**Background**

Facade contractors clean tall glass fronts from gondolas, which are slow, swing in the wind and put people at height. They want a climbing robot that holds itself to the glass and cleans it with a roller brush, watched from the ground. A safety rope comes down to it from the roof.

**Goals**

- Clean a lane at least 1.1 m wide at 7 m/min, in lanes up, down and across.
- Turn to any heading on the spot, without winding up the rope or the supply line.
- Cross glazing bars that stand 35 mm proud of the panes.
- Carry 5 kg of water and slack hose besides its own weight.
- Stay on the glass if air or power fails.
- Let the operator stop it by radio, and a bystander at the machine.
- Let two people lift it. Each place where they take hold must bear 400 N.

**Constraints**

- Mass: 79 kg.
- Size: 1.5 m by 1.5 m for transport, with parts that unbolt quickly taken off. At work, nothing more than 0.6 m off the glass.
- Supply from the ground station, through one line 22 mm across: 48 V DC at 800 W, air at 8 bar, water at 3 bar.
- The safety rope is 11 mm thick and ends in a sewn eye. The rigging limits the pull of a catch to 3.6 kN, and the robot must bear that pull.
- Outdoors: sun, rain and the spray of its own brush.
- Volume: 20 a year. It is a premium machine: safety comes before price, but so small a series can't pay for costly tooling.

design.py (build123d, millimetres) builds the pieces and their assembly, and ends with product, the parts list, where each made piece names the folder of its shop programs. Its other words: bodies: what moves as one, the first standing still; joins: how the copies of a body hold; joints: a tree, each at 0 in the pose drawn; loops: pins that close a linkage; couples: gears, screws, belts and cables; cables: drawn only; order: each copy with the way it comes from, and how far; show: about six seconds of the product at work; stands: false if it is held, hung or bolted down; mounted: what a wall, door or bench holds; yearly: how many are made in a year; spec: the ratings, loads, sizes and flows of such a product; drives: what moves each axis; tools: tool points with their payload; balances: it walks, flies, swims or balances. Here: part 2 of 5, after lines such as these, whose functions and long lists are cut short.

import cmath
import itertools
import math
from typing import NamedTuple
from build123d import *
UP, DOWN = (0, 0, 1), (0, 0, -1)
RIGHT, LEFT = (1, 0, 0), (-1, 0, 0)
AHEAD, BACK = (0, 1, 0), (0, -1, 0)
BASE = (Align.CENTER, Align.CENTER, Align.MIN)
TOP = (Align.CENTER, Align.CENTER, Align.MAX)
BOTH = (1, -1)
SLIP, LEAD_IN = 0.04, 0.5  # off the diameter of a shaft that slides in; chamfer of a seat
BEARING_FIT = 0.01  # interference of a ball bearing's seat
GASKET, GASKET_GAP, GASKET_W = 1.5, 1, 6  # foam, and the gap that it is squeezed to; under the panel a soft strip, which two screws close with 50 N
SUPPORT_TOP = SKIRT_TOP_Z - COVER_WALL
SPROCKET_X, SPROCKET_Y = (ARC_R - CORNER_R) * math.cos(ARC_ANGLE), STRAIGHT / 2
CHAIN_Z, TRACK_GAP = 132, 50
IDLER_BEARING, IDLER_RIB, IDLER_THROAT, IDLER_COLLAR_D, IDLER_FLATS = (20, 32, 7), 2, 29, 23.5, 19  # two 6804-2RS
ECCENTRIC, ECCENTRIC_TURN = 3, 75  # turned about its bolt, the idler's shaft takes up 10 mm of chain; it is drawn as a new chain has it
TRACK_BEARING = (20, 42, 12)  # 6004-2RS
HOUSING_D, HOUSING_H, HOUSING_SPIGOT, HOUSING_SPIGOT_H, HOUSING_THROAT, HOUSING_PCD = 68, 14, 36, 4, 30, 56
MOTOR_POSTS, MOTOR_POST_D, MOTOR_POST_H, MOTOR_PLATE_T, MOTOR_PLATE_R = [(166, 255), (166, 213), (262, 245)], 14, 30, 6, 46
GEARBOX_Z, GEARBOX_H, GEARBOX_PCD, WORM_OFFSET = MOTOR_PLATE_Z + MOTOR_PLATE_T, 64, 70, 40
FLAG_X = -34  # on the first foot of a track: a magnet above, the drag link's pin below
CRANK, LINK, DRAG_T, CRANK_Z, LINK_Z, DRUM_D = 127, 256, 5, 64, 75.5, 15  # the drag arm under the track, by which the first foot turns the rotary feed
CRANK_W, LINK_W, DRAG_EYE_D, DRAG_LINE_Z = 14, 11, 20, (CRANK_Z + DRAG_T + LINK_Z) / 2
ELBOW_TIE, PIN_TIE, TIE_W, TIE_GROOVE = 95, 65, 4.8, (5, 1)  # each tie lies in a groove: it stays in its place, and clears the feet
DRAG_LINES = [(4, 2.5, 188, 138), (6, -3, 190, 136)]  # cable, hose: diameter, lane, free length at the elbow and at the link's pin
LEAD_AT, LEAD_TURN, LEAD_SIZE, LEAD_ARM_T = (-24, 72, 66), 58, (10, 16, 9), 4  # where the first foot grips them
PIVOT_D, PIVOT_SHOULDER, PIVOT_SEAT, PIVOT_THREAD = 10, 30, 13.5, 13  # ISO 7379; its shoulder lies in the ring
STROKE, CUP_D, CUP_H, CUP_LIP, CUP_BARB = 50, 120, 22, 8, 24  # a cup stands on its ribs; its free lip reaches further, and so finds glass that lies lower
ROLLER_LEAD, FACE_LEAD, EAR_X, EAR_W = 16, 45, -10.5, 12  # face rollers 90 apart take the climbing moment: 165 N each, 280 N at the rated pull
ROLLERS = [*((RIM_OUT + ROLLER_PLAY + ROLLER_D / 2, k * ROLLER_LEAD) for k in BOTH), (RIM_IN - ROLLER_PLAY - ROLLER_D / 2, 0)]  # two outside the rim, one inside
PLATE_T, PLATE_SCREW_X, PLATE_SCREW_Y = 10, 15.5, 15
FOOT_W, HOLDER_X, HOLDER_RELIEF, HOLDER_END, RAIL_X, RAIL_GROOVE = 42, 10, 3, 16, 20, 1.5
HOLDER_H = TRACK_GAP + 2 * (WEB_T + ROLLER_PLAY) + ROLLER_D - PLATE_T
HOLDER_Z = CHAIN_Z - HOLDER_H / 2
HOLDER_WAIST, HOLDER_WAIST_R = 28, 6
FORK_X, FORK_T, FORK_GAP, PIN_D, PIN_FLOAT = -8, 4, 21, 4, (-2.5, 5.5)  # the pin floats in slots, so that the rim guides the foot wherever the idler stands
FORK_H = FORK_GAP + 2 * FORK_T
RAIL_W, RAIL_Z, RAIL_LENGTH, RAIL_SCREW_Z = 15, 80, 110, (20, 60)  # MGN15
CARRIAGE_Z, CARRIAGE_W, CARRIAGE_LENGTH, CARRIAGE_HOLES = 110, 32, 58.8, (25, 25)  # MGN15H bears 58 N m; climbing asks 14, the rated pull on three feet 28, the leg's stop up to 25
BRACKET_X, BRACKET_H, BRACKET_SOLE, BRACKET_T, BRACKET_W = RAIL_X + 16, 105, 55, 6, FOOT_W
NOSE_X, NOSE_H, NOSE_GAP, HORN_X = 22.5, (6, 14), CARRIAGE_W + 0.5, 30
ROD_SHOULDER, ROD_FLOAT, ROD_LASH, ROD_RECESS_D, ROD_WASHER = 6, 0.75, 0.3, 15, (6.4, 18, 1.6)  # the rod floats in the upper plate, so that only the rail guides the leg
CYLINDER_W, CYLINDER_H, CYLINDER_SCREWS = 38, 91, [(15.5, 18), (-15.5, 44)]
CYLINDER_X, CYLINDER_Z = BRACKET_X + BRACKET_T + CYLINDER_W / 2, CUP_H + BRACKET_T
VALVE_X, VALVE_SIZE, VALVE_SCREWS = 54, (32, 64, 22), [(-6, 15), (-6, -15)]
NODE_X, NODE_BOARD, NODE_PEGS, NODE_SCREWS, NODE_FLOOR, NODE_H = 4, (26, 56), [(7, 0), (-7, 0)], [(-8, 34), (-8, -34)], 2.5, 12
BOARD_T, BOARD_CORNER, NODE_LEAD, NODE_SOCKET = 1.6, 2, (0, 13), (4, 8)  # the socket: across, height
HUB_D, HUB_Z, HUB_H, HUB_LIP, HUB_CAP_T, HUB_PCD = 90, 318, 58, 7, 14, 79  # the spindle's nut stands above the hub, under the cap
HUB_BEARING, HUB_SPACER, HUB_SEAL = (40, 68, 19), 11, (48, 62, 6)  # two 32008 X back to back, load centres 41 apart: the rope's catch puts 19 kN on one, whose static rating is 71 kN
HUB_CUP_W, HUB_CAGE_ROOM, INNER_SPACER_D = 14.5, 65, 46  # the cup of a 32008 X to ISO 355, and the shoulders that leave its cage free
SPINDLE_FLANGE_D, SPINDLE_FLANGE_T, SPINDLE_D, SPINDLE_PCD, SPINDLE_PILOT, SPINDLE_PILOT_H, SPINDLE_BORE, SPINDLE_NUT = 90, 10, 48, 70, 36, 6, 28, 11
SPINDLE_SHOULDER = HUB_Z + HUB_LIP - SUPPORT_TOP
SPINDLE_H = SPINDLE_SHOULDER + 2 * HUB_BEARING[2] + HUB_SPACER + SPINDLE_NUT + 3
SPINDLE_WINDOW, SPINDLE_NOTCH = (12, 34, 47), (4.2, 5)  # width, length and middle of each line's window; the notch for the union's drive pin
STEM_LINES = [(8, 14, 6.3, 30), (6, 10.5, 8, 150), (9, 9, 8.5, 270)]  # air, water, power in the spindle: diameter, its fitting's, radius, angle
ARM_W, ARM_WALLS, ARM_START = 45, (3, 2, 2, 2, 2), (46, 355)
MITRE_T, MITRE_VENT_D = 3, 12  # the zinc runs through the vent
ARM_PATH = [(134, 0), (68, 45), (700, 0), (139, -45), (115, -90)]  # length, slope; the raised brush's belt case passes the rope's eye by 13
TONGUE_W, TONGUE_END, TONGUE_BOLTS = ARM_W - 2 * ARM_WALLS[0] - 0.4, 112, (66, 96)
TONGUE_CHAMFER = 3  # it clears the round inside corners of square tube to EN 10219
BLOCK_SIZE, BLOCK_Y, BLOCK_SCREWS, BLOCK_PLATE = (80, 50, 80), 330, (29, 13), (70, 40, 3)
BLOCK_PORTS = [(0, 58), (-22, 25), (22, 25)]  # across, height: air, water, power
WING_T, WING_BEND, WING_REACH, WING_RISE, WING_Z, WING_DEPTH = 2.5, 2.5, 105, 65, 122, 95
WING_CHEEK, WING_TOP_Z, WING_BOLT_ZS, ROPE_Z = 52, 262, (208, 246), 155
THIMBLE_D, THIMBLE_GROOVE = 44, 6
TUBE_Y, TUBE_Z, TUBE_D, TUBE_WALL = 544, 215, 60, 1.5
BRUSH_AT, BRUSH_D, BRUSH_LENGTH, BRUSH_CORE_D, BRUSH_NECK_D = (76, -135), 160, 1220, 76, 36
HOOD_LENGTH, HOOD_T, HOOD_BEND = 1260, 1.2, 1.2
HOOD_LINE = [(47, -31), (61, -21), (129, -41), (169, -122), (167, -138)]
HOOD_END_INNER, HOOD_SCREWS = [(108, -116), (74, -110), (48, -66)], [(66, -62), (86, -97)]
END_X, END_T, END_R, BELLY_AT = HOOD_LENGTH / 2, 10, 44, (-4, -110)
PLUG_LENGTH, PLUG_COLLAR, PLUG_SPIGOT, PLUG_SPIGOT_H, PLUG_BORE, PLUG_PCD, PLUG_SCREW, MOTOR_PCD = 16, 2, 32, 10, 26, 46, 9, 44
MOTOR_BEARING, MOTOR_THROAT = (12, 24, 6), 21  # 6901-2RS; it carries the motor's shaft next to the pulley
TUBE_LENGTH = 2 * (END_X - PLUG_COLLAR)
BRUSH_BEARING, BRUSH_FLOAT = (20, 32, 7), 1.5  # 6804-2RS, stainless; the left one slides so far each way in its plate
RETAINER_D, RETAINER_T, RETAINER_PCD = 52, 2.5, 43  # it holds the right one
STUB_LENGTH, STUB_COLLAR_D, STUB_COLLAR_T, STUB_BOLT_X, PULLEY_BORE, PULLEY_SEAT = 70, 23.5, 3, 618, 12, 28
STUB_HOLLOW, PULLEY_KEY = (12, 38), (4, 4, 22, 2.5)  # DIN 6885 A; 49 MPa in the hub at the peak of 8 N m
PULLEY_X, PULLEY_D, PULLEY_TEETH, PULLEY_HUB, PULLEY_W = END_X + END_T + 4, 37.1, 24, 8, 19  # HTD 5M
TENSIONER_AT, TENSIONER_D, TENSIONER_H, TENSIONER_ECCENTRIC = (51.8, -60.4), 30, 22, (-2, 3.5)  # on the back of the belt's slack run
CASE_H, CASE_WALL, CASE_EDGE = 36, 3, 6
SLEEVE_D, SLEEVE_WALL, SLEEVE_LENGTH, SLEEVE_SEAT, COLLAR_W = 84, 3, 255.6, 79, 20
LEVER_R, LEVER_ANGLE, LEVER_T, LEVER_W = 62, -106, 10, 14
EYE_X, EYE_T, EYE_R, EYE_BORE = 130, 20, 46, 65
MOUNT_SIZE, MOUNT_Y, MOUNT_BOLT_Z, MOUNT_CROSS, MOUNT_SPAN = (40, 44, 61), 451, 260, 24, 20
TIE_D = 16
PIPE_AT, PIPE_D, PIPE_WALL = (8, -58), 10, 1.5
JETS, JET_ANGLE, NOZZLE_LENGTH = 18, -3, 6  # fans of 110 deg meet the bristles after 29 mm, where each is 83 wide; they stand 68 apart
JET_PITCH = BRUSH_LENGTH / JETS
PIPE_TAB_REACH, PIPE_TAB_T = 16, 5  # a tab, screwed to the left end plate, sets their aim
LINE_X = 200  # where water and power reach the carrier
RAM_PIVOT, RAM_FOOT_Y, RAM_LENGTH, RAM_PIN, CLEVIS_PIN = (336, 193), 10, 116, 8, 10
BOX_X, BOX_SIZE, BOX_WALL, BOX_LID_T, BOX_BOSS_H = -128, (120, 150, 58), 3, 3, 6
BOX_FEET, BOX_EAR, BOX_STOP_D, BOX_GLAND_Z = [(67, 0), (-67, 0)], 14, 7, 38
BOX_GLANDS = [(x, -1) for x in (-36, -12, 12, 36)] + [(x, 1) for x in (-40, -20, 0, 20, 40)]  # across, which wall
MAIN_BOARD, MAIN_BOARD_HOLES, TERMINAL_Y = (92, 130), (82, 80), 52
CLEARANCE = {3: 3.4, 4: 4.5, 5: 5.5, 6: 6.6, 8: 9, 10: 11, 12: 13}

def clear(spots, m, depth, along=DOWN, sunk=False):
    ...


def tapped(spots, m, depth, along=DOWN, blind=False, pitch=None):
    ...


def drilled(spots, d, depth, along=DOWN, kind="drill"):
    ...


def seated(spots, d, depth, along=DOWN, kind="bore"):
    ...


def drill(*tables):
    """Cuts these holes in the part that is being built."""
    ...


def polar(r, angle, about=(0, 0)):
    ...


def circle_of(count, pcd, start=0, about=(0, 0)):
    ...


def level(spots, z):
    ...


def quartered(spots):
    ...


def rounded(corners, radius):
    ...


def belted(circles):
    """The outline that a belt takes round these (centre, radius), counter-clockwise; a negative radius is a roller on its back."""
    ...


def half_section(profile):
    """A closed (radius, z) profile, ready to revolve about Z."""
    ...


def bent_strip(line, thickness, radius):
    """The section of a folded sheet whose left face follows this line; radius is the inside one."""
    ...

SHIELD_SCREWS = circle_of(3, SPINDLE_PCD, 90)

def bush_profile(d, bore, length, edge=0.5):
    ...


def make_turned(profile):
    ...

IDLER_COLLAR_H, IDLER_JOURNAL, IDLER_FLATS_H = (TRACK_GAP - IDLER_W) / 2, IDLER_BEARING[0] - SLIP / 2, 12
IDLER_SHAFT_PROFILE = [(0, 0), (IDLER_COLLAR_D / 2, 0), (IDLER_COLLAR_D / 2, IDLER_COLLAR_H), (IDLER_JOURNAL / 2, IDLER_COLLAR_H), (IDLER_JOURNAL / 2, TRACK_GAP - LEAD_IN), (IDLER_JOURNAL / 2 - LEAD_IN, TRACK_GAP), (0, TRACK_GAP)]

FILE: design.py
IDLER_SHAFT_HOLE = drilled([(ECCENTRIC, 0, TRACK_GAP)], 8.2, TRACK_GAP)
IDLER_SLEEVE_H = IDLER_COLLAR_H - 0.2
IDLER_SLEEVE_PROFILE = bush_profile(IDLER_COLLAR_D, IDLER_BEARING[0] + 0.1, IDLER_SLEEVE_H, 0.3)
IDLER_SPACER_PROFILE = [(IDLER_BEARING[0] / 2 + 0.05, 0), (IDLER_COLLAR_D / 2, 0), (IDLER_COLLAR_D / 2, IDLER_RIB), (IDLER_BEARING[0] / 2 + 0.05, IDLER_RIB)]


def make_idler_shaft():
    """It stands still. A spanner on its flats turns it about its bolt to tighten the chain, and the bolt clamps it between the plates."""
    with BuildPart() as shaft:
        revolve(half_section(IDLER_SHAFT_PROFILE), Axis.Z)
        with Locations([(0, k * (IDLER_FLATS + IDLER_COLLAR_D) / 2) for k in BOTH]):
            Box(IDLER_COLLAR_D, IDLER_COLLAR_D, IDLER_FLATS_H, align=BASE, mode=Mode.SUBTRACT)
        drill(IDLER_SHAFT_HOLE)
    return shaft.part


def make_idler_sleeve():
    return make_turned(IDLER_SLEEVE_PROFILE)


def make_idler_spacer():
    """It lies between the two inner rings."""
    return make_turned(IDLER_SPACER_PROFILE)


HOUSING_FLOOR, HOUSING_BORE = HOUSING_H - TRACK_BEARING[2], TRACK_BEARING[1] - BEARING_FIT
HOUSING_PROFILE = [
    (HOUSING_THROAT / 2, -HOUSING_SPIGOT_H), (HOUSING_SPIGOT / 2 - LEAD_IN, -HOUSING_SPIGOT_H), ((HOUSING_SPIGOT - SLIP) / 2, LEAD_IN - HOUSING_SPIGOT_H), ((HOUSING_SPIGOT - SLIP) / 2, 0),
    (HOUSING_D / 2, 0), (HOUSING_D / 2, HOUSING_H - 0.5), (HOUSING_D / 2 - 0.5, HOUSING_H),
    (HOUSING_BORE / 2 + LEAD_IN, HOUSING_H), (HOUSING_BORE / 2, HOUSING_H - LEAD_IN), (HOUSING_BORE / 2, HOUSING_FLOOR), (HOUSING_THROAT / 2, HOUSING_FLOOR),
]
HOUSING_THREADS = tapped(level(circle_of(3, HOUSING_PCD), 0), 5, HOUSING_H, UP)


def make_bearing_housing():
    with BuildPart() as housing:
        revolve(half_section(HOUSING_PROFILE), Axis.Z)
        drill(HOUSING_THREADS)
    return housing.part


MOTOR_PLATE_POSTS = [(x - SPROCKET_X, SPROCKET_Y - y) for x, y in MOTOR_POSTS]
MOTOR_PLATE_POST_HOLES = clear(level(MOTOR_PLATE_POSTS, MOTOR_PLATE_T), 6, MOTOR_PLATE_T)
MOTOR_PLATE_GEAR_HOLES = clear(level(circle_of(4, GEARBOX_PCD, 45), 0), 6, MOTOR_PLATE_T, UP)


def make_motor_plate():
    with BuildPart() as plate:
        with BuildSketch():
            add(belted([((0, 0), MOTOR_PLATE_R), (MOTOR_PLATE_POSTS[2], 11), (MOTOR_PLATE_POSTS[1], 11)]))
            Circle(18, mode=Mode.SUBTRACT)
            with Locations((32, 62)):
                Circle(18, mode=Mode.SUBTRACT)
        extrude(amount=MOTOR_PLATE_T)
        drill(MOTOR_PLATE_POST_HOLES, MOTOR_PLATE_GEAR_HOLES)
    return plate.part


CRANK_SCREWS, DRUM_SPIGOT, DRUM_FIT, DRAG_PIN, DRAG_BUSH = [(0, 8), (0, -8)], 12, 0.05, 8, 10
CRANK_HOLES = clear(level(CRANK_SCREWS, 0), 4, DRAG_T, UP) + drilled([(CRANK, 0, DRAG_T)], DRUM_SPIGOT, DRAG_T, kind="ream")
LINK_HOLES = tapped([(0, 0, DRAG_T)], 6, DRAG_T) + drilled([(LINK, 0, DRAG_T)], DRAG_BUSH, DRAG_T, kind="ream")
CRANK_TIES = [(CRANK - ELBOW_TIE - TIE_W / 2, 0, 0)]
LINK_TIES = [(x, 0, DRAG_T) for x in (ELBOW_TIE + TIE_W / 2, LINK - PIN_TIE - TIE_W / 2)]
DRUM_H = LINK_Z - CRANK_Z - DRAG_T - 0.2
DRUM_PROFILE = [
    (DRAG_PIN / 2 + 0.1, -DRAG_T), (DRUM_SPIGOT / 2 - LEAD_IN, -DRAG_T), ((DRUM_SPIGOT + DRUM_FIT) / 2, LEAD_IN - DRAG_T), ((DRUM_SPIGOT + DRUM_FIT) / 2, 0),
    (DRUM_D / 2, 0), (DRUM_D / 2, DRUM_H), (DRAG_PIN / 2 + 0.1, DRUM_H),
]


def drag_bar(length, width, ends):
    with BuildSketch() as outline:
        Rectangle(length, width, align=(Align.MIN, Align.CENTER))
        for x, d in zip((0, length), ends):
            with Locations((x, 0)):
                Circle(d / 2)
    return outline.sketch


def crank_outline():
    return drag_bar(CRANK, CRANK_W, (28, DRAG_EYE_D))


def link_outline():
    return drag_bar(LINK, LINK_W, (DRAG_EYE_D, 16))


def make_feed_crank():
    with BuildPart() as crank:
        extrude(crank_outline(), amount=DRAG_T)
        with Locations(CRANK_TIES):
            Box(TIE_GROOVE[0], CRANK_W, TIE_GROOVE[1], align=BASE, mode=Mode.SUBTRACT)
        drill(CRANK_HOLES)
    return crank.part


def make_feed_link():
    with BuildPart() as link:
        extrude(link_outline(), amount=DRAG_T)
        with Locations(LINK_TIES):
            Box(TIE_GROOVE[0], LINK_W, TIE_GROOVE[1], align=TOP, mode=Mode.SUBTRACT)
        drill(LINK_HOLES)
    return link.part


def make_feed_drum():
    """The bush of the drag arm's elbow; hose and cable lean on it, on the inner side of the bend, between crank and link."""
    return make_turned(DRUM_PROFILE)


LEAD_SCREWS, LEAD_TOP, LEAD_SPREAD = [(1, 28), (-4.5, 36)], HOLDER_Z - PLATE_T, 1.2
LEAD = Pos(LEAD_AT) * Rot(0, 0, LEAD_TURN)
LEAD_HOLES = clear(level(LEAD_SCREWS, LEAD_TOP - LEAD_ARM_T), 3, LEAD_ARM_T, UP)


def make_line_holder():
    """It hangs under the first foot's lower roller plate; hose and cable snap into it from below."""
    (length, width, height), elbow = LEAD_SIZE, (LEAD_SCREWS[1][0], LEAD_AT[1] - 4)
    with BuildPart() as holder:
        with BuildSketch(Plane.XY.offset(LEAD_TOP)):
            for p, q in itertools.pairwise([*LEAD_SCREWS, elbow, LEAD_AT[:2]]):
                add(belted([(p, 4.5), (q, 4.5)]))
        extrude(amount=-LEAD_ARM_T)
        with Locations(LEAD * Pos(0, 0, -height / 2)):
            Box(length, width, LEAD_TOP - LEAD_AT[2] + height / 2, align=BASE)
        for d, lane, *_ in DRAG_LINES:
            with Locations(LEAD * Pos(0, LEAD_SPREAD * lane)):
                Cylinder(d / 2, length, rotation=(0, 90, 0), mode=Mode.SUBTRACT)
                Box(length, 0.7 * d, height, align=TOP, mode=Mode.SUBTRACT)
        drill(LEAD_HOLES)
    return holder.part


# Foot

HOLDER_FACE, HOLDER_BACK = RAIL_X + RAIL_GROOVE, HOLDER_X + HOLDER_RELIEF


def holder_section(stock=0):
    """The web, with the two brackets between which the chain runs; x outward, y up from the lower end."""
    forks = [HOLDER_H / 2 + k for k in (FORK_GAP / 2 + FORK_T, FORK_GAP / 2, -FORK_GAP / 2, -FORK_GAP / 2 - FORK_T)]
    steps = [p for high, low in (forks[:2], forks[2:]) for p in ((HOLDER_BACK, high), (FORK_X, high), (FORK_X, low), (HOLDER_BACK, low))]
    end = [(HOLDER_BACK, HOLDER_END), (HOLDER_X, HOLDER_END), (HOLDER_X, -stock), (HOLDER_FACE, -stock)]
    return [*end, *((x, HOLDER_H - y) for x, y in end[::-1]), *steps]


PLATE_SCREWS = [(PLATE_SCREW_X, k * PLATE_SCREW_Y) for k in BOTH]
HOLDER_THREADS = tapped(level(PLATE_SCREWS, HOLDER_H), 6, 12, blind=True) + tapped(level(PLATE_SCREWS, 0), 6, 12, UP, blind=True)
HOLDER_RAIL_HOLES = clear([(HOLDER_BACK, 0, z) for z in RAIL_SCREW_Z], 4, RAIL_X - HOLDER_BACK, RIGHT)
PIN_SLOT, RAIL_SEAT = PIN_D + 0.1, RAIL_W + 0.05


def holder_flanks():
    """What is milled away between its two ends."""
    with BuildSketch(Plane.YZ) as flanks:
        with Locations([(k * (HOLDER_WAIST + FOOT_W) / 2, HOLDER_H / 2) for k in BOTH]):
            RectangleRounded(FOOT_W, HOLDER_H - 2 * HOLDER_END - 2, HOLDER_WAIST_R)
    return flanks.sketch


def make_foot_holder():
    with BuildPart() as holder:
        extrude(Plane.XZ * rounded(holder_section(), 0), amount=FOOT_W / 2, both=True)
        with Locations((RAIL_X, 0)):  # the groove's flanks take the rail's shear
            Box(RAIL_GROOVE, RAIL_SEAT, HOLDER_H, align=(Align.MIN, Align.CENTER, Align.MIN), mode=Mode.SUBTRACT)
        with BuildSketch(Plane.XY.offset(HOLDER_H / 2)):
            with Locations((sum(PIN_FLOAT) / 2, 0)):
                SlotCenterToCenter(PIN_FLOAT[1] - PIN_FLOAT[0], PIN_SLOT)
        extrude(amount=FORK_H / 2, both=True, mode=Mode.SUBTRACT)
        extrude(holder_flanks(), amount=HOLDER_FACE, both=True, mode=Mode.SUBTRACT)
        drill(HOLDER_THREADS, HOLDER_RAIL_HOLES)
    return holder.part


# Both roller plates have three side rollers beneath and a face roller on each ear; the lower one is fitted upside down.
EAR_T, NECK_W = 10, 12
PLATE_HOLES = clear(level(PLATE_SCREWS, PLATE_T), 6, PLATE_T, sunk=True)
PLATE_STUD_THREADS = tapped(level(ROLLERS, 0), 6, PLATE_T, UP) + tapped([(EAR_X, k * FACE_LEAD, PLATE_T / 2) for k in BOTH], 6, EAR_T, RIGHT)
PLATE_INNER = [  # one half, from the neck's tip to the back of an ear
    (ROLLERS[2][0] - NECK_W / 2, NECK_W / 2), (EAR_X - 2, NECK_W / 2), (EAR_X - 2, ROLLER_LEAD + 6), (EAR_X + 4, ROLLER_LEAD + 11), (EAR_X, FACE_LEAD - EAR_W / 2 - 2),
    (EAR_X, FACE_LEAD + EAR_W / 2), (EAR_X + EAR_T, FACE_LEAD + EAR_W / 2), (EAR_X + EAR_T, FACE_LEAD - EAR_W / 2),
]
PLATE_WINDOW_X, PLATE_WINDOW = 3.5, (18, 15)
RAIL_NOTCH = [(RAIL_X - 0.5, RAIL_W / 2 + 0.5), (RAIL_X + 3.5, RAIL_W / 2 + 0.5)]
LINK_THREAD = tapped([(FLAG_X, 0, PLATE_T)], 6, PLATE_T)
LEAD_THREADS = tapped([(x, -y, PLATE_T) for x, y in LEAD_SCREWS], 3, PLATE_T)
MAGNET_HOLE = drilled([(FLAG_X, 0, 0)], 6.1, 3, UP)
UPPER_ROD_HOLE = drilled([(CYLINDER_X, 0, PLATE_T)], DRAG_PIN + 2 * ROD_FLOAT, PLATE_T)
UPPER_ROD_RECESS = drilled([(CYLINDER_X, 0, PLATE_T)], ROD_RECESS_D, PLATE_T - ROD_SHOULDER + ROD_LASH)
UPPER_THREADS = tapped([(VALVE_X + x, y, PLATE_T) for x, y in VALVE_SCREWS] + [(NODE_X + x, y, PLATE_T) for x, y in NODE_SCREWS], 3, PLATE_T)


def both_halves(half):
    return [(x, -y) for x, y in half] + half[::-1]


def plate_outline(outer):
    with BuildSketch() as outline:
        add(rounded(both_halves(PLATE_INNER + outer), 0))
        fillet(outline.vertices().group_by(Axis.X)[0], NECK_W / 2 - 1)
        with Locations((PLATE_WINDOW_X, 0)):
            RectangleRounded(*PLATE_WINDOW, 4, mode=Mode.SUBTRACT)
    return outline.sketch


def lower_plate_outline():
    """Two horns beside the carriage are the leg's stop."""
    inside = CARRIAGE_W / 2 + 0.5
    return plate_outline([(HOLDER_X, FOOT_W / 2 + 3), (HORN_X, FOOT_W / 2 + 1), (HORN_X, inside), (RAIL_NOTCH[1][0], inside), *RAIL_NOTCH[::-1]])


def upper_plate_outline():
    """Rail, carriage and bracket rise through its window; the piston rod floats in its tip."""
    side, far = BRACKET_W / 2 + 0.5, BRACKET_X + BRACKET_T + 0.5
    window = [*RAIL_NOTCH, (RAIL_NOTCH[1][0], CARRIAGE_W / 2 + 0.5), (BRACKET_X - 4, CARRIAGE_W / 2 + 0.5), (BRACKET_X - 0.5, side), (far, side)]
    with BuildSketch() as outline:
        add(plate_outline([(HOLDER_X, side + 6), (far + 3, side + 6), (CYLINDER_X + 11, 5)]))
        add(rounded(both_halves(window), 0), mode=Mode.SUBTRACT)
    return outline.sketch


def make_lower_roller_plate():
    with BuildPart() as plate:
        extrude(lower_plate_outline(), amount=PLATE_T)
        drill(PLATE_HOLES, PLATE_STUD_THREADS, LINK_THREAD, LEAD_THREADS)
    return plate.part


def make_upper_roller_plate():
    with BuildPart() as plate:
        extrude(upper_plate_outline(), amount=PLATE_T)
        drill(PLATE_HOLES, PLATE_STUD_THREADS, UPPER_ROD_HOLE, UPPER_ROD_RECESS, UPPER_THREADS, MAGNET_HOLE)
    return plate.part


BRACKET_OUT = BRACKET_X + BRACKET_T
CARRIAGE_SCREWS = [(a * CARRIAGE_HOLES[0] / 2, b * CARRIAGE_HOLES[1] / 2) for a in BOTH for b in BOTH]
BRACKET_CARRIAGE_HOLES = clear([(0, y, CARRIAGE_Z - CUP_H + z) for y, z in CARRIAGE_SCREWS], 3, BRACKET_T, LEFT, sunk=True)
BRACKET_CYLINDER_THREADS = tapped([(0, y, z) for y, z in CYLINDER_SCREWS], 4, BRACKET_T, LEFT)
CUP_THREAD = dict(m=13.157, pitch=1.337)  # G1/4
BRACKET_CUP_THREAD = tapped([(-BRACKET_OUT, 0, 0)], depth=BRACKET_T, along=UP, **CUP_THREAD)

BRACKET_WINDOW = drilled([(0, 0, CARRIAGE_Z - CUP_H)], 20, BRACKET_T, LEFT)
NOSE_Z, NOSE_TIP = HOLDER_Z - CUP_H, NOSE_X - BRACKET_OUT
BRACKET_SECTION = [
    (0, 0), (0, BRACKET_H), (-BRACKET_T, BRACKET_H), (-BRACKET_T, NOSE_Z + NOSE_H[1]), (NOSE_TIP, NOSE_Z + NOSE_H[0]), (NOSE_TIP, NOSE_Z), (-BRACKET_T, NOSE_Z),
    (-BRACKET_T, BRACKET_T), (-BRACKET_SOLE, BRACKET_T), (-BRACKET_SOLE, 0),
]


def make_cup_bracket():
    """A length of angle with a rib: its leg joins carriage and cylinder, its sole carries the cup under the chain. The carriage's seat is milled through the rib, and leaves two noses."""
    with BuildPart() as bracket:
        extrude(Plane.XZ * rounded(BRACKET_SECTION, 0), amount=BRACKET_W / 2, both=True)
        with Locations((-BRACKET_T, 0, NOSE_Z)):
            Box(-NOSE_TIP, NOSE_GAP, NOSE_H[1], align=(Align.MAX, Align.CENTER, Align.MIN), mode=Mode.SUBTRACT)
        drill(BRACKET_CARRIAGE_HOLES, BRACKET_CYLINDER_THREADS, BRACKET_CUP_THREAD, BRACKET_WINDOW)
    return bracket.part


NODE_ROOM, NODE_WALL, NODE_EAR_T, SOCKET_D, NODE_SOCKET_OUT = (NODE_BOARD[0] + 1, NODE_BOARD[1] + 1), 1.5, 3, 5, 7  # M5 sockets, IEC 61076-2-105
NODE_HOLES = clear(level(NODE_SCREWS, NODE_EAR_T), 3, NODE_EAR_T)
NODE_SOCKET_HOLES = [h for k in BOTH for h in drilled([(NODE_SOCKET[0], k * (NODE_ROOM[1] / 2 + NODE_WALL), NODE_SOCKET[1])], SOCKET_D + 0.2, NODE_WALL, (0, -k, 0))]


def make_node_tray():
    """A closed tub with a sealed socket in each end; the board lies on its floor, over two pegs, and resin fills it to the brim."""
    with BuildPart() as tray:
        with BuildSketch():
            RectangleRounded(NODE_ROOM[0] + 2 * NODE_WALL, NODE_ROOM[1] + 2 * NODE_WALL, 3)
        extrude(amount=NODE_H)
        with BuildSketch():
            with Locations((NODE_SCREWS[0][0], 0)):
                SlotCenterToCenter(2 * NODE_SCREWS[0][1], 8, rotation=90)
        extrude(amount=NODE_EAR_T)
        with BuildSketch(Plane.XY.offset(NODE_FLOOR)):
            RectangleRounded(*NODE_ROOM, 1.5)
        extrude(amount=NODE_H, mode=Mode.SUBTRACT)
        with Locations(NODE_PEGS):
            Cylinder(1.5, NODE_FLOOR + BOARD_T + 1, align=BASE)
        drill(NODE_HOLES, NODE_SOCKET_HOLES)
    return tray.part


def bare_board(size, holes):
    with BuildPart() as board:
        with BuildSketch():
            RectangleRounded(*size, BOARD_CORNER)
            with Locations(holes):
                Circle(1.6, mode=Mode.SUBTRACT)
        extrude(amount=BOARD_T)
    return board.part


def make_foot_node():
    return bare_board(NODE_BOARD, NODE_PEGS)


# Swivel and arm

SPINDLE_SEAT, SPINDLE_RELIEF, SPINDLE_RELIEF_R = SPINDLE_H - SPINDLE_NUT - 4, 2.5, HUB_BEARING[0] / 2 - 1.2
SPINDLE_PROFILE = [
    (SPINDLE_BORE / 2, -SPINDLE_PILOT_H), (SPINDLE_PILOT / 2 - 0.8, -SPINDLE_PILOT_H), (SPINDLE_PILOT / 2, 0.8 - SPINDLE_PILOT_H), (SPINDLE_PILOT / 2, 0), (SPINDLE_FLANGE_D / 2, 0), (SPINDLE_FLANGE_D / 2, SPINDLE_FLANGE_T),
    (SPINDLE_D / 2 + 3, SPINDLE_FLANGE_T), (SPINDLE_D / 2, SPINDLE_FLANGE_T + 3), (SPINDLE_D / 2, SPINDLE_SHOULDER), (HUB_BEARING[0] / 2, SPINDLE_SHOULDER),
    (HUB_BEARING[0] / 2, SPINDLE_SEAT - SPINDLE_RELIEF), (SPINDLE_RELIEF_R, SPINDLE_SEAT - SPINDLE_RELIEF), (SPINDLE_RELIEF_R, SPINDLE_SEAT), (HUB_BEARING[0] / 2, SPINDLE_SEAT),
    (HUB_BEARING[0] / 2, SPINDLE_H - 1), (HUB_BEARING[0] / 2 - 1, SPINDLE_H), (SPINDLE_BORE / 2 + LEAD_IN, SPINDLE_H), (SPINDLE_BORE / 2, SPINDLE_H - LEAD_IN),
]
SPINDLE_HOLES = clear(level(circle_of(6, SPINDLE_PCD), SPINDLE_FLANGE_T), 8, SPINDLE_FLANGE_T)
SPINDLE_SHIELD_THREADS = tapped(level(SHIELD_SCREWS, SPINDLE_FLANGE_T), 5, SPINDLE_FLANGE_T)


def make_spindle():
    with BuildPart() as spindle:
        revolve(half_section(SPINDLE_PROFILE), Axis.Z)
        for *_, angle in STEM_LINES:
            with BuildSketch(Plane.YZ.rotated((0, 0, angle))):
                with Locations((0, SPINDLE_WINDOW[2])):
                    SlotOverall(SPINDLE_WINDOW[1], SPINDLE_WINDOW[0], rotation=90)
            extrude(amount=SPINDLE_D, mode=Mode.SUBTRACT)
        with BuildSketch(Plane.YZ.rotated((0, 0, STEM_LINES[2][3]))):
            with Locations((0, SPINDLE_H)):
                SlotOverall(2 * SPINDLE_NOTCH[1], SPINDLE_NOTCH[0], rotation=90)
        extrude(amount=SPINDLE_D, mode=Mode.SUBTRACT)
        drill(SPINDLE_HOLES, SPINDLE_SHIELD_THREADS)
    return spindle.part


TONGUE_Z = ARM_START[1] - HUB_Z
HUB_THREADS = tapped(level(circle_of(4, HUB_PCD, 45), HUB_H), 4, 14, blind=True)
HUB_BOLT_HOLES = clear([(TONGUE_W / 2, y, TONGUE_Z) for y in TONGUE_BOLTS], 8, TONGUE_W, LEFT)
HUB_THROAT, HUB_SEAT = HUB_SEAL[1], HUB_BEARING[1] - BEARING_FIT
HUB_SHOULDER = HUB_LIP + HUB_BEARING[2] - HUB_CUP_W  # the lower cup stands on it
TONGUE_CHAMFER_X, TONGUE_CHAMFER_Y = TONGUE_W / 2 + 1, ARM_START[0] + 1.5  # about this point the chamfer runs out, at the tube's mouth


def hub_outline(reach):
    with BuildSketch() as outline:
        Circle(HUB_D / 2)
        Rectangle(TONGUE_W, reach, align=(Align.CENTER, Align.MIN))
        fillet(outline.vertices().group_by(Axis.Y)[-1], 3)
        fillet(outline.vertices().filter_by_position(Axis.Y, 30, HUB_D / 2), 8.5)
    return outline.sketch


def make_hub():
    """It turns on the spindle; its square tongue plugs into the arm."""
    with BuildPart() as hub:
        Cylinder(HUB_D / 2, HUB_H, align=BASE)
        extrude(Plane.XY.offset(TONGUE_Z) * hub_outline(TONGUE_END), amount=TONGUE_W / 2, both=True)
        for side in BOTH:
            with BuildSketch(Plane.XY.offset(TONGUE_Z + side * TONGUE_W / 2)):
                for a in BOTH:
                    SlotCenterPoint((a * TONGUE_CHAMFER_X, TONGUE_END), (a * TONGUE_CHAMFER_X, TONGUE_CHAMFER_Y), 2 * (TONGUE_CHAMFER_X - TONGUE_W / 2 + TONGUE_CHAMFER))
            extrude(amount=-side * TONGUE_CHAMFER, taper=45, mode=Mode.SUBTRACT)
        top = [(0, 0, HUB_H)]
        drill(seated(top, HUB_SEAT, HUB_H - HUB_SHOULDER), drilled(top, HUB_CAGE_ROOM, HUB_H - HUB_LIP), drilled(top, HUB_THROAT, HUB_H), HUB_THREADS, HUB_BOLT_HOLES)
    return hub.part


HUB_SPACER_PROFILE = bush_profile(HUB_BEARING[1] - 0.1, HUB_THROAT, HUB_SPACER)
INNER_SPACER_PROFILE = bush_profile(INNER_SPACER_D, HUB_BEARING[0] + 0.1, HUB_SPACER)  # matched to the outer one: the nut is drawn tight, and the bearings have a light preload
HUB_CAP_REACH = HUB_H - HUB_SHOULDER - 2 * HUB_CUP_W - HUB_SPACER
HUB_CAP_PROFILE = [
    (HUB_CAGE_ROOM / 2, -HUB_CAP_REACH), (HUB_BEARING[1] / 2 - 0.6, -HUB_CAP_REACH), (HUB_BEARING[1] / 2 - 0.05, 0.6 - HUB_CAP_REACH), (HUB_BEARING[1] / 2 - 0.05, 0),
    (HUB_D / 2, 0), (HUB_D / 2, HUB_CAP_T - 0.5), (HUB_D / 2 - 0.5, HUB_CAP_T), (HUB_CAGE_ROOM / 2, HUB_CAP_T),
]
HUB_CAP_HOLES = clear(level(circle_of(4, HUB_PCD, 45), HUB_CAP_T), 4, HUB_CAP_T)


def make_hub_spacer():
    return make_turned(HUB_SPACER_PROFILE)


def make_inner_hub_spacer():
    return make_turned(INNER_SPACER_PROFILE)


def make_hub_cap():
    with BuildPart() as cap:
        revolve(half_section(HUB_CAP_PROFILE), Axis.Z)
        drill(HUB_CAP_HOLES)
    return cap.part

# Each length of the arm lies along x; y is toward the outside of the robot, z across.
ARM_KNEES = [ARM_START]
for length, slope in ARM_PATH:
    ARM_KNEES.append(polar(length, slope, ARM_KNEES[-1]))
ARM_TURNS = [0, *(b[1] - a[1] for a, b in zip(ARM_PATH, ARM_PATH[1:])), 0]
ARM_TOP_Z = ARM_KNEES[2][1] + ARM_W / 2
ARM_END_Y = ARM_KNEES[-1][0]


def across_arm(spots, m):
    return clear([(x, 0, ARM_W / 2) for x in spots], m, ARM_W)


MITRE_SIZE = (ARM_W / math.cos(math.radians(ARM_TURNS[1] / 2)), ARM_W)
ARM_HOLES = [  # all lie across, where bending leaves the wall unloaded
    across_arm([y - ARM_START[0] for y in TONGUE_BOLTS], 8),
    [],
    across_arm([66, ARM_PATH[2][0] - 40], 12),
    across_arm([ARM_PATH[3][0] / 2], 12),
    across_arm([ARM_KNEES[4][1] - z for z in WING_BOLT_ZS], 8),
]


def arm_span(k):
    """Where a length begins and ends: it stops short of each knee by half the mitre plate."""
    start, end = (MITRE_T / 2 / math.cos(math.radians(turn / 2)) if turn else 0 for turn in ARM_TURNS[k:k + 2])
    return start, ARM_PATH[k][0] - end


def arm_length(k):
    (low, high), half, inside = arm_span(k), ARM_W / 2, ARM_W - 2 * ARM_WALLS[k]
    start, end = (half * math.tan(math.radians(turn / 2)) for turn in ARM_TURNS[k:k + 2])
    with BuildPart() as tube:
        extrude(rounded([(low - start, -half), (high + end, -half), (high - end, half), (low + start, half)], 0), amount=half, both=True)
        Box(4 * high, inside, inside, mode=Mode.SUBTRACT)
        drill(ARM_HOLES[k])
    return tube.part


def make_mitre_plate():  # it keeps the walls from folding at a knee
    with BuildPart() as plate:
        with BuildSketch():
            Rectangle(*MITRE_SIZE)
            Circle(MITRE_VENT_D / 2, mode=Mode.SUBTRACT)
        extrude(amount=MITRE_T)
    return plate.part


BLOCK_PLATE_HOLES = clear(level(quartered([BLOCK_SCREWS]), 0), 5, BLOCK_PLATE[2], UP)


def make_block_plate():  # welded across the boom
    with BuildPart() as plate:
        with BuildSketch():
            RectangleRounded(*BLOCK_PLATE[:2], 5)
            RectangleRounded(ARM_W - 10, BLOCK_PLATE[1] - 16, 5, mode=Mode.SUBTRACT)
        extrude(amount=BLOCK_PLATE[2])
        drill(BLOCK_PLATE_HOLES)
    return plate.part


def make_arm_root():
    return arm_length(0)


def make_arm_riser():
    return arm_length(1)


def make_arm_boom():
    return arm_length(2)


def make_arm_knee():
    return arm_length(3)


def make_arm_tip():
    return arm_length(4)


PORT_THREAD = dict(m=16, pitch=1.5)
BLOCK_PASSAGES = drilled([(x, BLOCK_SIZE[1] / 2, z) for x, z in BLOCK_PORTS], 14.5, BLOCK_SIZE[1], BACK) + drilled([(0, 0, BLOCK_SIZE[2])], 14.5, BLOCK_SIZE[2] - BLOCK_PORTS[0][1])
BLOCK_INLETS, BLOCK_OUTLETS = (tapped([(x, k * BLOCK_SIZE[1] / 2, z) for x, z in BLOCK_PORTS], depth=12, along=(0, -k, 0), **PORT_THREAD) for k in BOTH)
BLOCK_REGULATOR = tapped([(0, 0, BLOCK_SIZE[2])], depth=12, **PORT_THREAD)
BLOCK_THREADS = tapped(level(quartered([BLOCK_SCREWS]), 0), 5, 15, UP, blind=True)


def block_outline():
    with BuildSketch(Plane.XZ) as outline:
        RectangleRounded(BLOCK_SIZE[0], BLOCK_SIZE[2], 8, align=(Align.CENTER, Align.MIN))
    return outline.sketch


def make_supply_block():
    with BuildPart() as block:
        extrude(block_outline(), amount=BLOCK_SIZE[1] / 2, both=True)
        drill(BLOCK_PASSAGES, BLOCK_INLETS, BLOCK_OUTLETS, BLOCK_REGULATOR, BLOCK_THREADS)
    return block.part


# A rope wing is a Z: a cheek along the arm, a shelf, and an upturned edge. Its origin lies on the rope pin, in the arm's side.
WING_SHELF = WING_CHEEK - ARM_W / 2
WING_LINE = [(0, -ARM_W / 2), (0, WING_SHELF), (WING_REACH - ARM_W / 2 - WING_T, WING_SHELF), (WING_REACH - ARM_W / 2 - WING_T, WING_SHELF + WING_RISE)]
WING_LOW, WING_HIGH, WING_TAB = WING_Z - ROPE_Z, WING_Z + WING_DEPTH - ROPE_Z, WING_TOP_Z - ROPE_Z
WING_TAB_W, WING_TAB_R = ARM_W, 8
WING_BOLT_HOLES = clear([(WING_T, 0, z - ROPE_Z) for z in WING_BOLT_ZS], 8, WING_T, LEFT)
WING_PIN_HOLE = clear([(WING_T, 0, 0)], 12, WING_T, LEFT)
WING_SHELF_HOLE = drilled([(58, WING_SHELF, WING_LOW + 22)], 12, WING_T, BACK)


def make_right_rope_wing():
    with BuildPart() as wing:
        extrude(Plane.XY.offset(WING_LOW) * bent_strip(WING_LINE, WING_T, WING_BEND), amount=WING_DEPTH)
        across = wing.edges().filter_by(Axis.X).group_by(Axis.Y)
        fillet([*across[-1], across[0].sort_by(Axis.Z)[0]], WING_TAB_R)
        with BuildSketch(Plane.YZ) as tab:
            with Locations((-ARM_W / 2, WING_HIGH)):
                Rectangle(WING_TAB_W, WING_TAB - WING_HIGH, align=(Align.MIN, Align.MIN))
            fillet(tab.vertices().group_by(Axis.Y)[-1], WING_TAB_R)
        extrude(amount=WING_T)
        drill(WING_BOLT_HOLES, WING_PIN_HOLE, WING_SHELF_HOLE)
    return wing.part


def make_left_rope_wing():
    return mirror(make_right_rope_wing(), Plane.YZ)


THIMBLE_PROFILE = [
    (CLEARANCE[12] / 2, 0), (THIMBLE_D / 2, 0), (THIMBLE_D / 2, ARM_W / 2 - 14), (THIMBLE_D / 2 - THIMBLE_GROOVE, ARM_W / 2 - 4),
    (THIMBLE_D / 2 - THIMBLE_GROOVE, ARM_W / 2 + 4), (THIMBLE_D / 2, ARM_W / 2 + 14), (THIMBLE_D / 2, ARM_W), (CLEARANCE[12] / 2, ARM_W),
]


def make_rope_thimble():
    return make_turned(THIMBLE_PROFILE)


# Brush unit

MOUNT_HOLES = clear([(k * MOUNT_SPAN / 2, 0, MOUNT_SIZE[2]) for k in BOTH], 8, MOUNT_SIZE[2])
MOUNT_CROSS_HOLES = clear([(MOUNT_SIZE[0] / 2, k * MOUNT_CROSS / 2, MOUNT_BOLT_Z - SUPPORT_TOP) for k in BOTH], 8, MOUNT_SIZE[0], LEFT)


def mount_outline():
    with BuildSketch() as outline:
        RectangleRounded(*MOUNT_SIZE[:2], 4)
    return outline.sketch


def make_brush_mount():
    with BuildPart() as mount:
        extrude(mount_outline(), amount=MOUNT_SIZE[2])
        drill(MOUNT_HOLES, MOUNT_CROSS_HOLES)
    return mount.part


EYE_BOLTS = [(MOUNT_Y + k * MOUNT_CROSS / 2 - TUBE_Y, MOUNT_BOLT_Z - TUBE_Z) for k in BOTH]
EYE_TIE_HOLE = clear(level(EYE_BOLTS[:1], EYE_T), 8, EYE_T)
EYE_THREAD = tapped(level(EYE_BOLTS[1:], EYE_T), 8, EYE_T)


def eye_outline():
    rear, (low, high) = EYE_BOLTS[1][0] - 10, (EYE_BOLTS[1][1] + k * 20 for k in (-1, 1))
    with BuildSketch() as outline:
        Circle(EYE_R)
        add(rounded([(rear, low), (-20, low), polar(EYE_R - 3, 75), (-70, high), (rear, high)], 0))
        fillet(outline.vertices().filter_by_position(Axis.X, rear, -60), 6)
        fillet([v for v in outline.vertices() if -60 < v.X < 30 and v.Y > 0], 8.5)
    return outline.sketch


def make_carrier_eye():
    with BuildPart() as eye:
        extrude(eye_outline(), amount=EYE_T)
        drill(seated([(0, 0, EYE_T)], EYE_BORE, EYE_T), seated([(0, 0, 0)], EYE_BORE, EYE_T, UP), EYE_TIE_HOLE, EYE_THREAD)
    return eye.part


TIE_PROFILE = bush_profile(TIE_D, 0, 2 * EYE_X)
TIE_THREADS = tapped([(0, 0, 2 * EYE_X)], 8, 18, blind=True) + tapped([(0, 0, 0)], 8, 18, UP, blind=True)


def make_tie_rod():
    with BuildPart() as rod:
        revolve(half_section(TIE_PROFILE), Axis.Z)
        drill(TIE_THREADS)
    return rod.part


def radial(d, angle, z):
    """A spot on a round face about Z, and the way from there to the axis."""
    return dict(spots=[(*polar(d / 2, angle), z)], along=(*polar(-1, angle), 0))


PLUG_ANGLES, COLLAR_ANGLES = (112.5, 292.5), (60, 150)
COLLAR_ZS = [k * (SLEEVE_LENGTH - COLLAR_W) / 2 for k in BOTH]
TUBE_PLUG_HOLES = [h for k in BOTH for a in PLUG_ANGLES for h in clear(m=5, depth=TUBE_WALL + 1, **radial(TUBE_D, k * a, k * (TUBE_LENGTH / 2 - PLUG_SCREW)))]
TUBE_DOG_HOLES = [h for z in COLLAR_ZS for a in COLLAR_ANGLES for h in drilled(d=6.2, depth=TUBE_WALL + 1, **radial(TUBE_D, a, z))]
TUBE_CABLE_ANGLE, TUBE_CABLE_D = 150, 12
TUBE_CABLE_HOLE = drilled(d=TUBE_CABLE_D, depth=TUBE_WALL + 2, **radial(TUBE_D, TUBE_CABLE_ANGLE, LINE_X))


def make_carrier_tube():
    with BuildPart() as tube:
        with BuildSketch():
            Circle(TUBE_D / 2)
            Circle(TUBE_D / 2 - TUBE_WALL, mode=Mode.SUBTRACT)
        extrude(amount=TUBE_LENGTH / 2, both=True)
        drill(TUBE_PLUG_HOLES, TUBE_DOG_HOLES, TUBE_CABLE_HOLE)
    return tube.part


SLEEVE_HOLES = [h for z in COLLAR_ZS for a in COLLAR_ANGLES for h in clear(m=6, depth=SLEEVE_WALL + 1, **radial(SLEEVE_D, a, z))]


def make_carrier_sleeve():
    with BuildPart() as sleeve:
        with BuildSketch():
            Circle(SLEEVE_D / 2)
            Circle(SLEEVE_D / 2 - SLEEVE_WALL, mode=Mode.SUBTRACT)
        extrude(amount=SLEEVE_LENGTH / 2, both=True)
        drill(*(seated([(0, 0, k * SLEEVE_LENGTH / 2)], SLEEVE_SEAT, COLLAR_W, (0, 0, -k)) for k in BOTH), SLEEVE_HOLES)
    return sleeve.part


COLLAR_D = SLEEVE_SEAT - 0.1
COLLAR_PROFILE = bush_profile(COLLAR_D, TUBE_D + 0.2, COLLAR_W)
COLLAR_THREADS = [h for a in COLLAR_ANGLES for h in tapped(m=6, depth=(COLLAR_D - TUBE_D) / 2 + 1, **radial(COLLAR_D, a, COLLAR_W / 2))]


def make_sleeve_collar():
    with BuildPart() as collar:
        revolve(half_section(COLLAR_PROFILE), Axis.Z)
        drill(COLLAR_THREADS)
    return collar.part


LEVER_HOLE = seated([(LEVER_R, 0, LEVER_T)], CLEVIS_PIN, LEVER_T, kind="ream")


def lever_outline():
    with BuildSketch() as outline:
        add(belted([((SLEEVE_D / 2 - LEVER_W, 0), LEVER_W - 0.5), ((LEVER_R, 0), CLEVIS_PIN)]))
        Circle(SLEEVE_D / 2, mode=Mode.SUBTRACT)
    return outline.sketch


def make_lift_lever():
    with BuildPart() as lever:
        extrude(lever_outline(), amount=LEVER_T)
        drill(LEVER_HOLE)
    return lever.part


# A plug's origin lies in the face that bears on the end plate.
PLUG_D, PLUG_H = TUBE_D - 2 * TUBE_WALL - 0.2, PLUG_LENGTH + PLUG_COLLAR
PLUG_SEAT, PLUG_FLOOR = MOTOR_BEARING[1] - BEARING_FIT, PLUG_SPIGOT_H - MOTOR_BEARING[2]
PLUG_PROFILE = [
    (PLUG_BORE / 2, -PLUG_H), (PLUG_D / 2 - 0.8, -PLUG_H), (PLUG_D / 2, 0.8 - PLUG_H), (PLUG_D / 2, -PLUG_COLLAR), (TUBE_D / 2, -PLUG_COLLAR), (TUBE_D / 2, 0),
    ((PLUG_SPIGOT - SLIP) / 2, 0), ((PLUG_SPIGOT - SLIP) / 2, PLUG_SPIGOT_H - LEAD_IN), (PLUG_SPIGOT / 2 - LEAD_IN, PLUG_SPIGOT_H),
    (PLUG_SEAT / 2 + LEAD_IN, PLUG_SPIGOT_H), (PLUG_SEAT / 2, PLUG_SPIGOT_H - LEAD_IN), (PLUG_SEAT / 2, PLUG_FLOOR), (MOTOR_THROAT / 2, PLUG_FLOOR), (MOTOR_THROAT / 2, 0), (PLUG_BORE / 2, 0),
]
PLUG_THREADS = tapped(level(circle_of(4, PLUG_PCD), 0), 5, PLUG_H)
PLUG_MOTOR_HOLES = clear(level(circle_of(4, MOTOR_PCD, 45), 0), 4, PLUG_H, sunk=True)
PLUG_SIDE_THREADS = [h for a in PLUG_ANGLES for h in tapped(m=5, depth=(PLUG_D - PLUG_BORE) / 2 + 0.5, **radial(PLUG_D, a, -PLUG_COLLAR - PLUG_SCREW))]


def make_tube_plug():
    with BuildPart() as plug:
        revolve(half_section(PLUG_PROFILE), Axis.Z)
        drill(PLUG_THREADS, PLUG_MOTOR_HOLES, PLUG_SIDE_THREADS)
    return plug.part


# An end plate's inner face is z = 0; the left one is mirrored through it.
CASE_CIRCLES = [(0, 0), BELLY_AT, BRUSH_AT]
CASE_SCREWS = [polar(END_R - 8, angle, CASE_CIRCLES[k]) for k, angle in ((0, 40), (0, 150), (1, 215), (2, -30))]
END_PLUG_HOLES = clear(level(circle_of(4, PLUG_PCD), END_T), 5, END_T, sunk=True)
END_HOOD_HOLES = clear(level(HOOD_SCREWS, END_T), 5, END_T, sunk=True)
END_PIPE_HOLE = clear([(*PIPE_AT, END_T)], 8, END_T)
PIPE_TAB_SCREW = polar(PIPE_TAB_REACH, JET_ANGLE, PIPE_AT)
END_TAB_HOLE = clear([(*PIPE_TAB_SCREW, END_T)], 4, END_T, sunk=True)
TENSIONER_SCREW = tuple(a + b for a, b in zip(TENSIONER_AT, TENSIONER_ECCENTRIC))
END_DRIVE_THREADS = tapped(level(CASE_SCREWS, END_T), 4, END_T) + tapped(level(circle_of(3, RETAINER_PCD, 0, BRUSH_AT), END_T), 3, END_T) + tapped([(*TENSIONER_SCREW, END_T)], 6, END_T)
END_THROAT, END_SEAT, END_SLIDE = 28, BRUSH_BEARING[1] - BEARING_FIT, BRUSH_BEARING[1] + SLIP


def end_outline(centres, inset=0):
    return belted([(centre, END_R - inset) for centre in centres])


def end_plate(centres, *own):
    with BuildPart() as plate:
        extrude(end_outline(centres), amount=END_T)
        drill(drilled([(0, 0, END_T)], PLUG_SPIGOT, END_T), END_PLUG_HOLES, END_HOOD_HOLES, END_PIPE_HOLE, *own)
    return plate.part


def make_right_end_plate():
    return end_plate(CASE_CIRCLES, drilled([(*BRUSH_AT, END_T)], END_THROAT, END_T), seated([(*BRUSH_AT, END_T)], END_SEAT, BRUSH_BEARING[2]), END_DRIVE_THREADS)


def make_left_end_plate():
    """It slides off its bearing; the roller then comes off the driven stub axle without a press."""
    return mirror(end_plate(CASE_CIRCLES[::2], seated([(*BRUSH_AT, END_T)], END_SLIDE, END_T), seated([(*BRUSH_AT, 0)], END_SLIDE, END_T, UP), END_TAB_HOLE), Plane.XY)


RETAINER_HOLES = clear(level(circle_of(3, RETAINER_PCD), RETAINER_T), 3, RETAINER_T, sunk=True)


def retainer_outline():
    with BuildSketch() as outline:
        Circle(RETAINER_D / 2)
        Circle(END_THROAT / 2, mode=Mode.SUBTRACT)
    return outline.sketch


def make_bearing_retainer():
    with BuildPart() as retainer:
        extrude(retainer_outline(), amount=RETAINER_T)
        drill(RETAINER_HOLES)
    return retainer.part


CASE_HOLES = clear(level(CASE_SCREWS, CASE_H - 4), 4, CASE_H - 4)


def make_belt_case():
    with BuildPart() as case:
        extrude(end_outline(CASE_CIRCLES), amount=CASE_H)
        fillet(case.edges().group_by(Axis.Z)[-1], CASE_EDGE)
        extrude(end_outline(CASE_CIRCLES, CASE_WALL), amount=CASE_H - CASE_WALL, mode=Mode.SUBTRACT)
        with Locations(CASE_SCREWS):
            Cylinder(6, CASE_H - 2, align=BASE)
        drill(CASE_HOLES, drilled(level(CASE_SCREWS, CASE_H), 8, 4))
    return case.part


def make_hood():
    with BuildPart() as hood:
        extrude(bent_strip(HOOD_LINE, HOOD_T, HOOD_BEND), amount=HOOD_LENGTH / 2, both=True)
    return hood.part


def make_hood_end():
    with BuildPart() as end:
        with BuildSketch() as outline:
            add(rounded(HOOD_LINE[1:4] + HOOD_END_INNER, 0))
            offset(amount=-HOOD_T, kind=Kind.INTERSECTION)
            fillet(outline.vertices(), 2)
        extrude(amount=HOOD_T)
        drill(clear(level(HOOD_SCREWS, HOOD_T), 5, HOOD_T))
    return end.part


# A stub axle's origin lies under its collar, in the outer face of its bearing.
STUB_XS = (END_X + END_T, END_X + END_T - BRUSH_FLOAT)  # driven, idle
STUB_BOLT_HOLES = [drilled([(BRUSH_BEARING[0] / 2, 0, STUB_BOLT_X - x)], 5.1, BRUSH_BEARING[0], LEFT) for x in STUB_XS]
STUB_BORE = drilled([(0, 0, -STUB_LENGTH)], *STUB_HOLLOW, UP)
PULLEY_MIDDLE = (PULLEY_W + PULLEY_HUB) / 2
STUB_KEY_Z = PULLEY_X + PULLEY_MIDDLE - STUB_XS[0]


def stub_profile(seat, stock=0):
    r, collar, pin, top = BRUSH_BEARING[0] / 2, STUB_COLLAR_D / 2, PULLEY_BORE / 2, STUB_COLLAR_T + seat
    end = [(pin, STUB_COLLAR_T), (pin, top - 0.5), (pin - 0.5, top)] if seat else []
    fit = [(r - SLIP / 2, 1 - STUB_LENGTH), (r - SLIP / 2, -END_T), (r + BEARING_FIT / 2 + stock, 1 - END_T), (r + BEARING_FIT / 2 + stock, 0)]
    return [(0, -STUB_LENGTH), (r - 1, -STUB_LENGTH), *fit, (collar, 0), (collar, STUB_COLLAR_T), *end, (0, top)]


def make_idle_stub_axle():
    with BuildPart() as stub:
        revolve(half_section(stub_profile(0)), Axis.Z)
        drill(STUB_BORE, STUB_BOLT_HOLES[1])
    return stub.part


def make_driven_stub_axle():
    with BuildPart() as stub:
        revolve(half_section(stub_profile(PULLEY_SEAT)), Axis.Z)
        with Locations((0, 0, STUB_KEY_Z)):
            add(make_key(PULLEY_BORE, PULLEY_KEY), mode=Mode.SUBTRACT)
        drill(STUB_BORE, STUB_BOLT_HOLES[0])
    return stub.part


PIPE_INLET_ANGLE, NOZZLE_THREAD = 180, dict(m=5, pitch=0.5)
PIPE_JETS = [h for k in range(JETS) for h in tapped(depth=PIPE_WALL + 2, **NOZZLE_THREAD, **radial(PIPE_D, JET_ANGLE, (k - (JETS - 1) / 2) * JET_PITCH))]
PIPE_INLET = drilled(d=4, depth=PIPE_WALL + 1, **radial(PIPE_D, PIPE_INLET_ANGLE, LINE_X))
PIPE_THREADS = [h for k in BOTH for h in tapped([(0, 0, k * END_X)], 8, 14, (0, 0, -k), pitch=1)]


def make_spray_pipe():
    with BuildPart() as pipe:
        with BuildSketch():
            Circle(PIPE_D / 2)
            Circle(PIPE_D / 2 - PIPE_WALL, mode=Mode.SUBTRACT)
        extrude(amount=END_X, both=True)
        drill(PIPE_JETS, PIPE_INLET, PIPE_THREADS)
    return pipe.part


PIPE_TAB_HOLES = drilled([(0, 0, PIPE_TAB_T)], PIPE_D + 0.1, PIPE_TAB_T) + tapped([(PIPE_TAB_REACH, 0, PIPE_TAB_T)], 4, PIPE_TAB_T)


def pipe_tab_outline():
    return belted([((0, 0), PIPE_D / 2 + 3.5), ((PIPE_TAB_REACH, 0), 5)])


def make_pipe_tab():
    with BuildPart() as tab:
        extrude(pipe_tab_outline(), amount=PIPE_TAB_T)
        drill(PIPE_TAB_HOLES)
    return tab.part


# Control box

BOX_CORNERS = quartered([(BOX_SIZE[0] / 2 - 6, BOX_SIZE[1] / 2 - 6)])
BOARD_SCREWS = quartered([(MAIN_BOARD_HOLES[0] / 2, MAIN_BOARD_HOLES[1] / 2)])
BOARD_Z = BOX_WALL + BOX_BOSS_H
BOX_LID_Z, FLANGE_T = BOX_SIZE[2] + GASKET_GAP, 4
BOX_FOOT_HOLES = clear(level(BOX_FEET, FLANGE_T), 5, FLANGE_T)
BOX_GLAND_HOLES = [h for x, k in BOX_GLANDS for h in drilled([(x, k * BOX_SIZE[1] / 2, BOX_GLAND_Z)], 12.4, BOX_WALL, (0, -k, 0))]
BOX_INSERTS = drilled(level(BOX_CORNERS, BOX_LID_Z) + level(BOARD_SCREWS, BOARD_Z), 4, 6.5)
BOX_LID_HOLES = clear(level(BOX_CORNERS, BOX_LID_T), 3, BOX_LID_T)


def box_room():
    with BuildSketch() as room:
        RectangleRounded(BOX_SIZE[0] - 2 * BOX_WALL, BOX_SIZE[1] - 2 * BOX_WALL, 3)
        with Locations(BOX_CORNERS):
            RectangleRounded(12, 12, 2, mode=Mode.SUBTRACT)
    return room.sketch


def make_control_box():
    with BuildPart() as box:
        with BuildSketch():
            RectangleRounded(*BOX_SIZE[:2], 6)
        extrude(amount=BOX_SIZE[2])
        with BuildSketch():
            SlotCenterToCenter(2 * BOX_FEET[0][0], BOX_EAR)
        extrude(amount=FLANGE_T)
        extrude(Plane.XY.offset(BOX_WALL) * box_room(), amount=BOX_SIZE[2], mode=Mode.SUBTRACT)
        with Locations(level(BOX_CORNERS, BOX_SIZE[2])):  # the lid stops on these
            Cylinder(BOX_STOP_D / 2, GASKET_GAP, align=BASE)
        with Locations(BOARD_SCREWS):
            Cylinder(4.5, BOARD_Z, align=BASE)
        drill(BOX_FOOT_HOLES, BOX_GLAND_HOLES, BOX_INSERTS)
    return box.part


def make_box_gasket():
    with BuildPart() as gasket:
        with BuildSketch():
            RectangleRounded(*BOX_SIZE[:2], 6)
            add(box_room(), mode=Mode.SUBTRACT)
            with Locations(BOX_CORNERS):
                Circle(BOX_STOP_D / 2 + 0.2, mode=Mode.SUBTRACT)
        extrude(amount=GASKET)
    return gasket.part


def make_box_lid():
    with BuildPart() as lid:
        with BuildSketch():
            RectangleRounded(*BOX_SIZE[:2], 6)
        extrude(amount=BOX_LID_T)
        drill(BOX_LID_HOLES)
    return lid.part


def make_controller():
    return bare_board(MAIN_BOARD, BOARD_SCREWS)


# Standard parts

CAP_HEAD = {3: 5.5, 4: 7, 5: 8.5, 6: 10, 8: 13, 12: 18}
BUTTON_HEAD = {3: 5.7, 4: 7.6, 5: 9.5, 6: 10.5, 8: 14}
HEX_KEY = {3: 2, 4: 2.5, 5: 3, 6: 4, 8: 5, 12: 10}
LOCK_NUT = {5: (8, 4.7, 6.2), 6: (10, 5.2, 7), 8: (13, 6.8, 9.2), 12: (18, 10.8, 14.4)}  # across flats, hexagon, whole height


def hexagon(flats, z=0):
    with BuildSketch(Plane.XY.offset(z)) as outline:
        RegularPolygon(flats / 2, 6, major_radius=False)
    return outline.sketch


def socket_screw(m, length, head, key):
    with BuildPart() as screw:
        revolve(half_section([(0, -length), (0.4 * m, -length), (m / 2, 0.1 * m - length), *head, (0, head[-1][1])]), Axis.Z)
        extrude(hexagon(key, head[-1][1]), amount=-0.35 * m, mode=Mode.SUBTRACT)
    return screw.part


def make_cap_screw(m, length):
    r = CAP_HEAD[m] / 2
    return socket_screw(m, length, [(m / 2, 0), (r, 0), (r, 0.9 * m), (r - 0.08 * m, m)], 0.78 * m)


def make_button_screw(m, length):
    r = BUTTON_HEAD[m] / 2
    return socket_screw(m, length, [(m / 2, 0), (r, 0), (r, 0.08 * m), (0.82 * r, 0.32 * m), (0.5 * r, 0.55 * m)], HEX_KEY[m])


def make_sunk_screw(m, length):
    return socket_screw(m, length, [(m / 2, -0.62 * m), (1.12 * m, 0)], HEX_KEY[m])


def make_set_screw(m, length):
    return socket_screw(m, length, [(m / 2, 0)], m / 2)


def make_shoulder_screw():  # z = 0 under the shoulder
    r = (PIVOT_D - SLIP) / 2
    return socket_screw(8, PIVOT_THREAD, [(4, 0), (r, 0), (r, PIVOT_SHOULDER), (8, PIVOT_SHOULDER), (8, PIVOT_SHOULDER + 7)], 5)
